Subject: Sterile filter tip for 20 µL pipettes

Hello,

We supply diagnostic labs that run DNA tests, where droplets drawn into a pipette spoil the next sample. We need a single-use sterile filter tip for 0.1 to 20 µL, 50 million a year.

Droplets must not reach the pipette. If a user draws too much, water-based liquid must be stopped before 30 µL and held back at 30 mbar. Users want to see the liquid, with a permanent mark somewhere between 10 and 15 µL as a rough check. Samples are in water, buffers or ethanol.

The tip must reach the bottom of a 40 mm deep tube with the pipette outside, and be no wider than 3 mm over its lowest 30 mm. Please keep it under 0.15 g, as it all goes to waste.

The pipette's nose is 3.1 mm across at its end, widens by 0.07 mm per mm and should seat 5 mm deep. Pressing on should take under 40 N and ejecting under 30 N. The ejector pushes on the tip's top face, between 4.0 and 5.5 mm across, and travels 4 mm. Some labs have longer, slimmer noses of the same taper, ending at 2.65 to 2.7 mm. The tip must seal and stay on those after a 10 N push.

Tips are picked up straight from our rack. Its deck has 4.3 mm holes at 9 mm pitch, with 45 mm from the top of the deck to the floor. Packed racks are irradiated at 25 kGy, and we need a sterility assurance level of one in a million.

The maker is a clean-room plastics moulder. Its many-cavity tools open in a straight line, with no side slides, and nobody may handle single tips between the press and the sealed rack.

Regards,
Purchasing, laboratory consumables

## Design

**Reach and room**

The tube sets the length. With 40 mm in the tube and 5 mm left outside, the tip is 45 mm long. The lowest 30 mm must stay under 3 mm across, so the body is a long slim shaft under a wider socket. The shaft is 2.75 mm across near its top and narrows by 0.018 mm per mm. At 30 mm above the point it measures 2.70 mm.

The barrier can sit high or low in that shaft. At the top it would be easy to load, but about 68 µL would fit under it, and the brief wants an overdraw stopped before 30 µL. I put its lower face 15.3 mm above the point, which leaves 25 µL. A full 20 µL draw then stops 5 µL short. Over a bore area of about 2.6 mm², that is 1.9 mm of air.

The last 10.3 mm is a gently curved cone. A straight cone between the same ends would hold about 9.2 µL; the curve holds 12.4 µL, so the barrier can sit lower. The opening is 0.35 mm in a point of 0.9 mm. The smallest dose, 0.1 µL, fills about 0.7 mm of the bore there.

The top of the curved cone also gives the mark. The outside steps in by 0.05 mm all round at 10.3 mm, at 12.4 µL. Printing would add an operation and an ink; a moulded step adds neither.

**Holding on two kinds of nose**

A shoulder that stops the nose would fix the depth, but a slightly small nose would reach it before it sealed. I let the nose wedge in a socket of its own taper, 3.4 mm at the top face and narrowing by 0.07 mm per mm. The 3.1 mm end first touches 4.3 mm down. At 5 mm it has stretched the socket by 0.05 mm. That is 1.6% strain, or about 21 MPa at a modulus of 1,300 MPa, against a yield near 30 MPa.

If the nose gripped along the whole socket, the force would be far too high. I therefore relieve the upper part by 0.08 mm on the diameter down to 2.9 mm, running out at 3.7 mm. There the seated nose is only guided, with 0.03 mm of play, and it bears fully on the last 1.3 mm. I estimate 113 N of normal force, including the stiffening from the collar. At a friction of 0.2 and a half angle of 2 degrees, pressing on takes 113 × (0.2 + 0.035) = 27 N and ejecting takes 113 × (0.2 − 0.035) = 19 N. Bearing on 4.5 mm would need over 90 N to press on.

The slim noses would stop 10.0 to 10.7 mm down in a plain taper, with a 10 N push spread along more than 6 mm of wall. A bead 0.04 mm high, 9.9 mm down, gives them a narrow seal instead. Its 0.8 mm ramp catches both ends between 9.5 and 9.8 mm. The ramp stands at 4.9 degrees to the axis, against a friction angle of 11 degrees, so the nose locks. After a 10 N push it takes about 10 × (0.2 − 0.085) / (0.2 + 0.085) = 4 N to pull off.

The rim needs a flat top out to 5.5 mm for the ejector. With 0.2 mm edge radii it becomes 5.9 mm across, which leaves 3.1 mm between neighbours in the rack.

The tip also has to stand on the deck while the nose is pressed in. A solid collar wide enough for that would be about 1 mm thick, twice the wall beside it, and would cool about four times as slowly. I use eight ribs on a thin collar. Their ends lie 4.2 mm below the top face and overhang the 4.3 mm hole by 0.52 mm a side, about 1.8 mm² in all. At the 40 N limit they carry 22 MPa; six ribs would carry about 29 MPa, almost at yield. Below them the hub is 4.05 mm across and drops freely into the hole.

**A barrier with nothing to sit on**

The barrier must pass air and stop droplets and water. A moulded plug would be solid, so I buy a water-repellent plug of sintered porous UHMW-PE with 15 µm pores. Water on polyethylene, at a contact angle of about 105 degrees, needs 4 × 0.072 × 0.26 / 15 µm = 5 kPa, or 50 mbar, to enter such a pore.

A ledge under the plug would fix its depth but could hold back part of an overdrawn sample. I press the plug into the plain tapered bore instead. It is 1.92 mm across when free, and its seat is 0.03 to 0.08 mm smaller, so no air path is left round it. At a guessed modulus of 100 MPa it presses on the wall with about 2.7 MPa. Over 14 mm² at a friction of 0.2 that holds about 8 N, while 30 mbar pushes with less than 0.01 N. The hoop stress, with the wall taken at its thinnest, 0.25 mm, is about 2.7 × 0.93 / 0.25 = 10 MPa, and higher round the plug's lower end, where the press is greatest.

The plug is 3 mm long, more than its width and more than the shaft's bore, so it can't turn over in the shaft. Both ends have the same 0.3 mm radius and it feeds either way round.

**Filling a long thin tube**

The body is injection moulded in clear medical polypropylene, in a radiation-stable, low-retention grade. Polystyrene is clearer but too brittle for a socket that has to stretch by 1.6%. With 32 cavities and a 5 s cycle, 50 million tips take about 2,200 hours a year.

The melt enters at the rim through two opposed gates, so that it loads the slender core evenly, and runs 45 mm to the point. The wall thins along its path: 0.47 to 0.34 mm in the hub, 0.3 mm in the upper shaft, then about 0.25 mm below a small outside step at 16.5 mm, apart from 0.3 mm just above the mark. At the opening it is 0.275 mm. Below the rim the outside only ever narrows toward the point, and the ribs have 0.5 degrees of draft, so the cavity needs no slides. The parting line runs round the middle of the rim.

The core's end is centred in a 0.36 mm bush, and the gap round it vents the point, which fills last. The final cone is a replaceable insert whose joint falls at the mark. The bead is the one undercut. The core below it is 2.68 mm and must pass 2.61 mm, a stretch of under 3%, so a stripper ring pushes the tip off by its rim.

**Assembly**

The moulded body stands mouth up on its rib ends. A plug drops in, is led into the shaft by the short cone under the socket, and stops about 4 mm above its place. A flat pin with a set stroke presses it home. Depth and air flow are checked, then the tips are racked, wrapped and irradiated, all by machine.

**Check against the brief**

- Volume: met. There are 25 µL under the plug, and 23.7 to 26.3 µL if it sits 0.5 mm off.
- Droplets, and water and buffers at 30 mbar: to be tested. The largest pores decide it: at 25 µm even pure water gets in. Detergent in a buffer lowers that limit, so the labs' buffers must be known before the plug's grade is fixed.
- Mark between 10 and 15 µL: met, at 12.4 µL.
- Visible liquid; water, buffers and ethanol: met by the clear polypropylene.
- Reach of 40 mm: met, with 5 mm outside. Width over the lowest 30 mm: met, 2.70 mm.
- Mass under 0.15 g: met, 0.12 g.
- Press on under 40 N, eject under 30 N: to be tested. At a friction of 0.28 the estimates rise to 36 and 28 N.
- Ejector: met. The top is flat from 4.0 to 5.5 mm, and the nose is free after 0.7 mm of the 4 mm travel.
- Slim noses: to be tested. At a friction of 0.12 the hold falls to about 1.7 N.
- Rack: met. The point hangs 40.8 mm below the deck's top, 4.2 mm off the floor.
- Sterility: to be tested at 25 kGy.
- No slides, no handling: met.

I accept some weak spots. About 1.2 N sideways at the point brings the top of the shaft to yield, the price of a slim tip. The plug's depth depends on the pin's stroke alone. Strong ethanol wets polyethylene, so an overdraw of it may pass the plug and reach the pipette. The brief asks only for water-based liquid to be stopped; stopping ethanol too would take a plug treated to repel it. The tip isn't rated for autoclaving, because the plug would soften and might lose its grip.

design.py (build123d, millimetres) builds the pieces and their assembly, and ends with product, the parts list, where each made piece names the folder of its shop programs. Its other words: bodies: what moves as one, the first standing still; joins: how the copies of a body hold; order: each copy with the way it comes from, and how far; yearly: how many are made in a year; spec: the ratings, loads, sizes and flows of such a product.

FILE: design.py
"""Sterile filter pipette tip, 0.1-20 uL, 45 mm: a moulded body with a porous plug pressed into its shaft."""
from math import cos, radians, sin

from build123d import *


# The point is at z = 0 and the mouth at z = LENGTH; _Z is a height above the point, _D a diameter.
LENGTH = 45

# Rim and ribbed collar
RIM_D, RIM_H, RIM_R = 5.9, 0.7, 0.2
COLLAR_H, COLLAR_TOP_D, COLLAR_END_D = 4.2, 4.4, 4.2
RIBS, RIB_W, RIB_SPAN, RIB_R, RIB_DRAFT = 8, 0.5, 5.4, 0.1, 0.5
RIM_Z, COLLAR_Z = LENGTH - RIM_H, LENGTH - COLLAR_H

# Hub, shaft and final cone
HUB_D, HUB_END_D, HUB_END_Z = 4.05, 3.3, 34
SHAFT_D, SHAFT_Z, SHAFT_TAPER = 2.75, 32.6, 0.018
NECK_R = 2  # blends at both ends of the short cone between hub and shaft
STEP, STEP_Z = 0.05, 16.5  # the shaft steps in by this much over the plug, and again at the graduation
MARK_Z = 10.3  # graduation
CONE_D, CONE_Z = 1.75, 5
POINT_D = 0.9

# Socket to "tip 10": the pipette's "tip cone 10" wedges and seals on the taper below the relief
SOCKET_D, SOCKET_TAPER, SEAT_DEPTH = 3.4, 0.07, 5
FLARE_D, FLARE_H = 4.0, 0.5  # lead-in for the cone
RELIEF_DEPTH = 2.9  # down to this ring the stiff collar only guides the cone, with 0.03 of play
BEAD_DEPTH, BEAD_LAND, BEAD_BACK = 9.9, 0.2, 0.15  # seal for longer, slimmer noses
RAMP_H, RAMP_L = 0.04, 0.8  # out of the relief, and up the bead: under 5 degrees, so a nose locks on them

# Bore: 25 uL under the plug. The wall thins from the hub to the final cone, the way that the melt runs
SHAFT_WALL = 0.3
END_WALL = SHAFT_WALL - STEP
BORE_KNEE_Z, ORIFICE_D = 11, 0.35

# Filter plug: a bought filter medium with like ends, pressed into the plain taper by a pin with a set stroke
PLUG_D = 1.92  # free size, 0.03 to 0.08 over its seat
PLUG_H, PLUG_R, PLUG_Z = 3, 0.3, 15.3

LEAN, ROLL = 3, 145


def socket(depth, wider=0):
    """A point on the socket's taper, or so much outside it."""
    return (SOCKET_D - SOCKET_TAPER * depth) / 2 + wider, LENGTH - depth


def shaft(z, inside=0):
    """A point on the upper shaft's taper, or so much inside it."""
    return (SHAFT_D - SHAFT_TAPER * (SHAFT_Z - z)) / 2 - inside, z


def make_bore():
    """The room inside the body, from the opening to the mouth."""
    orifice, mark = (ORIFICE_D / 2, 0), shaft(MARK_Z, 2 * STEP + END_WALL)
    with BuildPart() as bore:
        with BuildSketch(Plane.XZ) as outline:
            with BuildLine():
                ThreePointArc(orifice, (CONE_D / 2 - END_WALL, CONE_Z), mark)
                Polyline(mark, shaft(BORE_KNEE_Z, SHAFT_WALL), shaft(SHAFT_Z, SHAFT_WALL), socket(LENGTH - HUB_END_Z),
                         # Bead
                         socket(BEAD_DEPTH + BEAD_LAND + BEAD_BACK), socket(BEAD_DEPTH + BEAD_LAND, -RAMP_H),
                         socket(BEAD_DEPTH, -RAMP_H), socket(BEAD_DEPTH - RAMP_L),
                         # Relief and flare
                         socket(RELIEF_DEPTH + RAMP_L), socket(RELIEF_DEPTH, RAMP_H), socket(FLARE_H, RAMP_H),
                         (FLARE_D / 2, LENGTH), (0, LENGTH), (0, 0), orifice)
            make_face()
            fillet(outline.vertices().filter_by_position(Axis.Y, SHAFT_Z, HUB_END_Z), NECK_R)
        revolve(axis=Axis.Z)
    return bore.part


def make_tip_body():
    point, mark = (POINT_D / 2, 0), shaft(MARK_Z, 2 * STEP)
    with BuildPart() as body:
        # Outside, from the point up to the rim
        with BuildSketch(Plane.XZ) as outline:
            with BuildLine():
                ThreePointArc(point, (CONE_D / 2, CONE_Z), mark)
                Polyline(mark, shaft(MARK_Z, STEP), shaft(STEP_Z, STEP), shaft(STEP_Z), shaft(SHAFT_Z),
                         (HUB_END_D / 2, HUB_END_Z), (HUB_D / 2, COLLAR_Z), (COLLAR_END_D / 2, COLLAR_Z),
                         (COLLAR_TOP_D / 2, RIM_Z), (RIM_D / 2, RIM_Z), (RIM_D / 2, LENGTH), (0, LENGTH), (0, 0), point)
            make_face()
            fillet(outline.vertices().group_by(Axis.X)[-1], RIM_R)
            fillet(outline.vertices().filter_by_position(Axis.Y, SHAFT_Z, HUB_END_Z), NECK_R)
        revolve(axis=Axis.Z)
        # Ribs, whose ends stand on the rack's deck
        with BuildSketch(Plane.XY.offset(RIM_Z)):
            with PolarLocations(RIB_SPAN / 2, RIBS):
                RectangleRounded((RIB_SPAN - SOCKET_D) / 2, RIB_W, RIB_R, align=(Align.MAX, Align.CENTER))
        extrude(amount=RIM_Z - COLLAR_Z, dir=(0, 0, -1), taper=RIB_DRAFT)
        add(make_bore(), mode=Mode.SUBTRACT)
    return body.part


def make_filter_plug():
    with BuildPart() as plug:
        Cylinder(PLUG_D / 2, PLUG_H, align=(Align.CENTER, Align.CENTER, Align.MIN))
        fillet(plug.edges().filter_by(GeomType.CIRCLE), PLUG_R)
    return plug.part


POINT_HEIGHT = (RIM_D / 2 - RIM_R) * cos(radians(LEAN)) + RIM_R - (RIM_Z + RIM_R) * sin(radians(LEAN))
POSE = Pos(LENGTH / 2, 0, POINT_HEIGHT) * Rot(0, LEAN - 90, 0) * Rot(0, 0, ROLL)
TO_MOUTH = [-cos(radians(LEAN)), 0, sin(radians(LEAN))]


def place(z, r=0):
    return list((POSE * Pos(r, 0, z)).position)


if __name__ == "__main__":
    assembly = Compound(children=[
        POSE * make_tip_body(),  # Tip body-1
        POSE * Pos(0, 0, PLUG_Z) * make_filter_plug(),  # Filter plug-1
    ])

product = {
    "name": "Sterile filter pipette tip, 0.1-20 uL, 45 mm",
    "yearly": 50_000_000,
    "pieces": {
        # A radiation-stable, low-retention grade of PP
        "Tip body": {"folder": "tip_body", "material": "PP medical", "finish": "clear"},
        # Sintered UHMW-PE with about 45% open pores, not the solid grade
        "Filter plug": {"bought": f"sintered porous PE filter plug {PLUG_D} x {PLUG_H}, hydrophobic, 15 um pores",
                        "material": "UHMW-PE", "finish": "white plastic", "grams": 0.004},
    },
    "bodies": {"tip": ["Tip body-1", "Filter plug-1"]},
    "joins": [["Filter plug-1", "Tip body-1", "press"]],
    "order": [{"put": ["Tip body-1"]},
              {"put": ["Filter plug-1"], "from": TO_MOUTH, "travel": LENGTH - PLUG_Z + 1}],
    "spec": {
        "size": [LENGTH, RIM_D, RIM_D],
        "grams": 0.12,
        "mates": [["Tip body-1", "tip 10"]],
        "wetted": ["Tip body-1"],
        "meets": ["water", "ethanol"],
        "range_c": [-20, 60],
        "flows": [{"of": "air", "bar": 0.1, "in": place(0.5), "out": place(LENGTH - 1), "bore": 0.3}],
        # Fully seated, the cone presses 0.05 into 1.3 of taper: 113 N all round, at a friction of 0.2
        "acts": [
            {"act": "tip on", "mate": "tip cone 10", "from": 0, "to": SEAT_DEPTH, "grip": "Tip body-1",
             "at": place(RIM_Z), "by": ["socket taper stretched by the cone"],
             "curve": [[0, 0], [4.3, 0], [4.6, 10], [SEAT_DEPTH, 27]], "source": "worked"},
            {"act": "lift", "mate": "tip rack", "from": 0, "to": COLLAR_Z, "grip": "Tip body-1",
             "at": place(RIM_Z), "by": ["weight"],
             "curve": [[0, 0.0012], [COLLAR_Z, 0.0012]], "source": "worked"},
            {"act": "tip eject", "mate": "tip cone 10", "from": 0, "to": 4, "grip": "Tip body-1",
             "at": place(LENGTH, (RIM_D + FLARE_D) / 4), "by": ["friction of the socket taper on the cone"],
             "curve": [[0, 0], [0.05, 19], [0.4, 7], [0.7, 0], [4, 0]], "source": "worked"},
        ],
    },
}
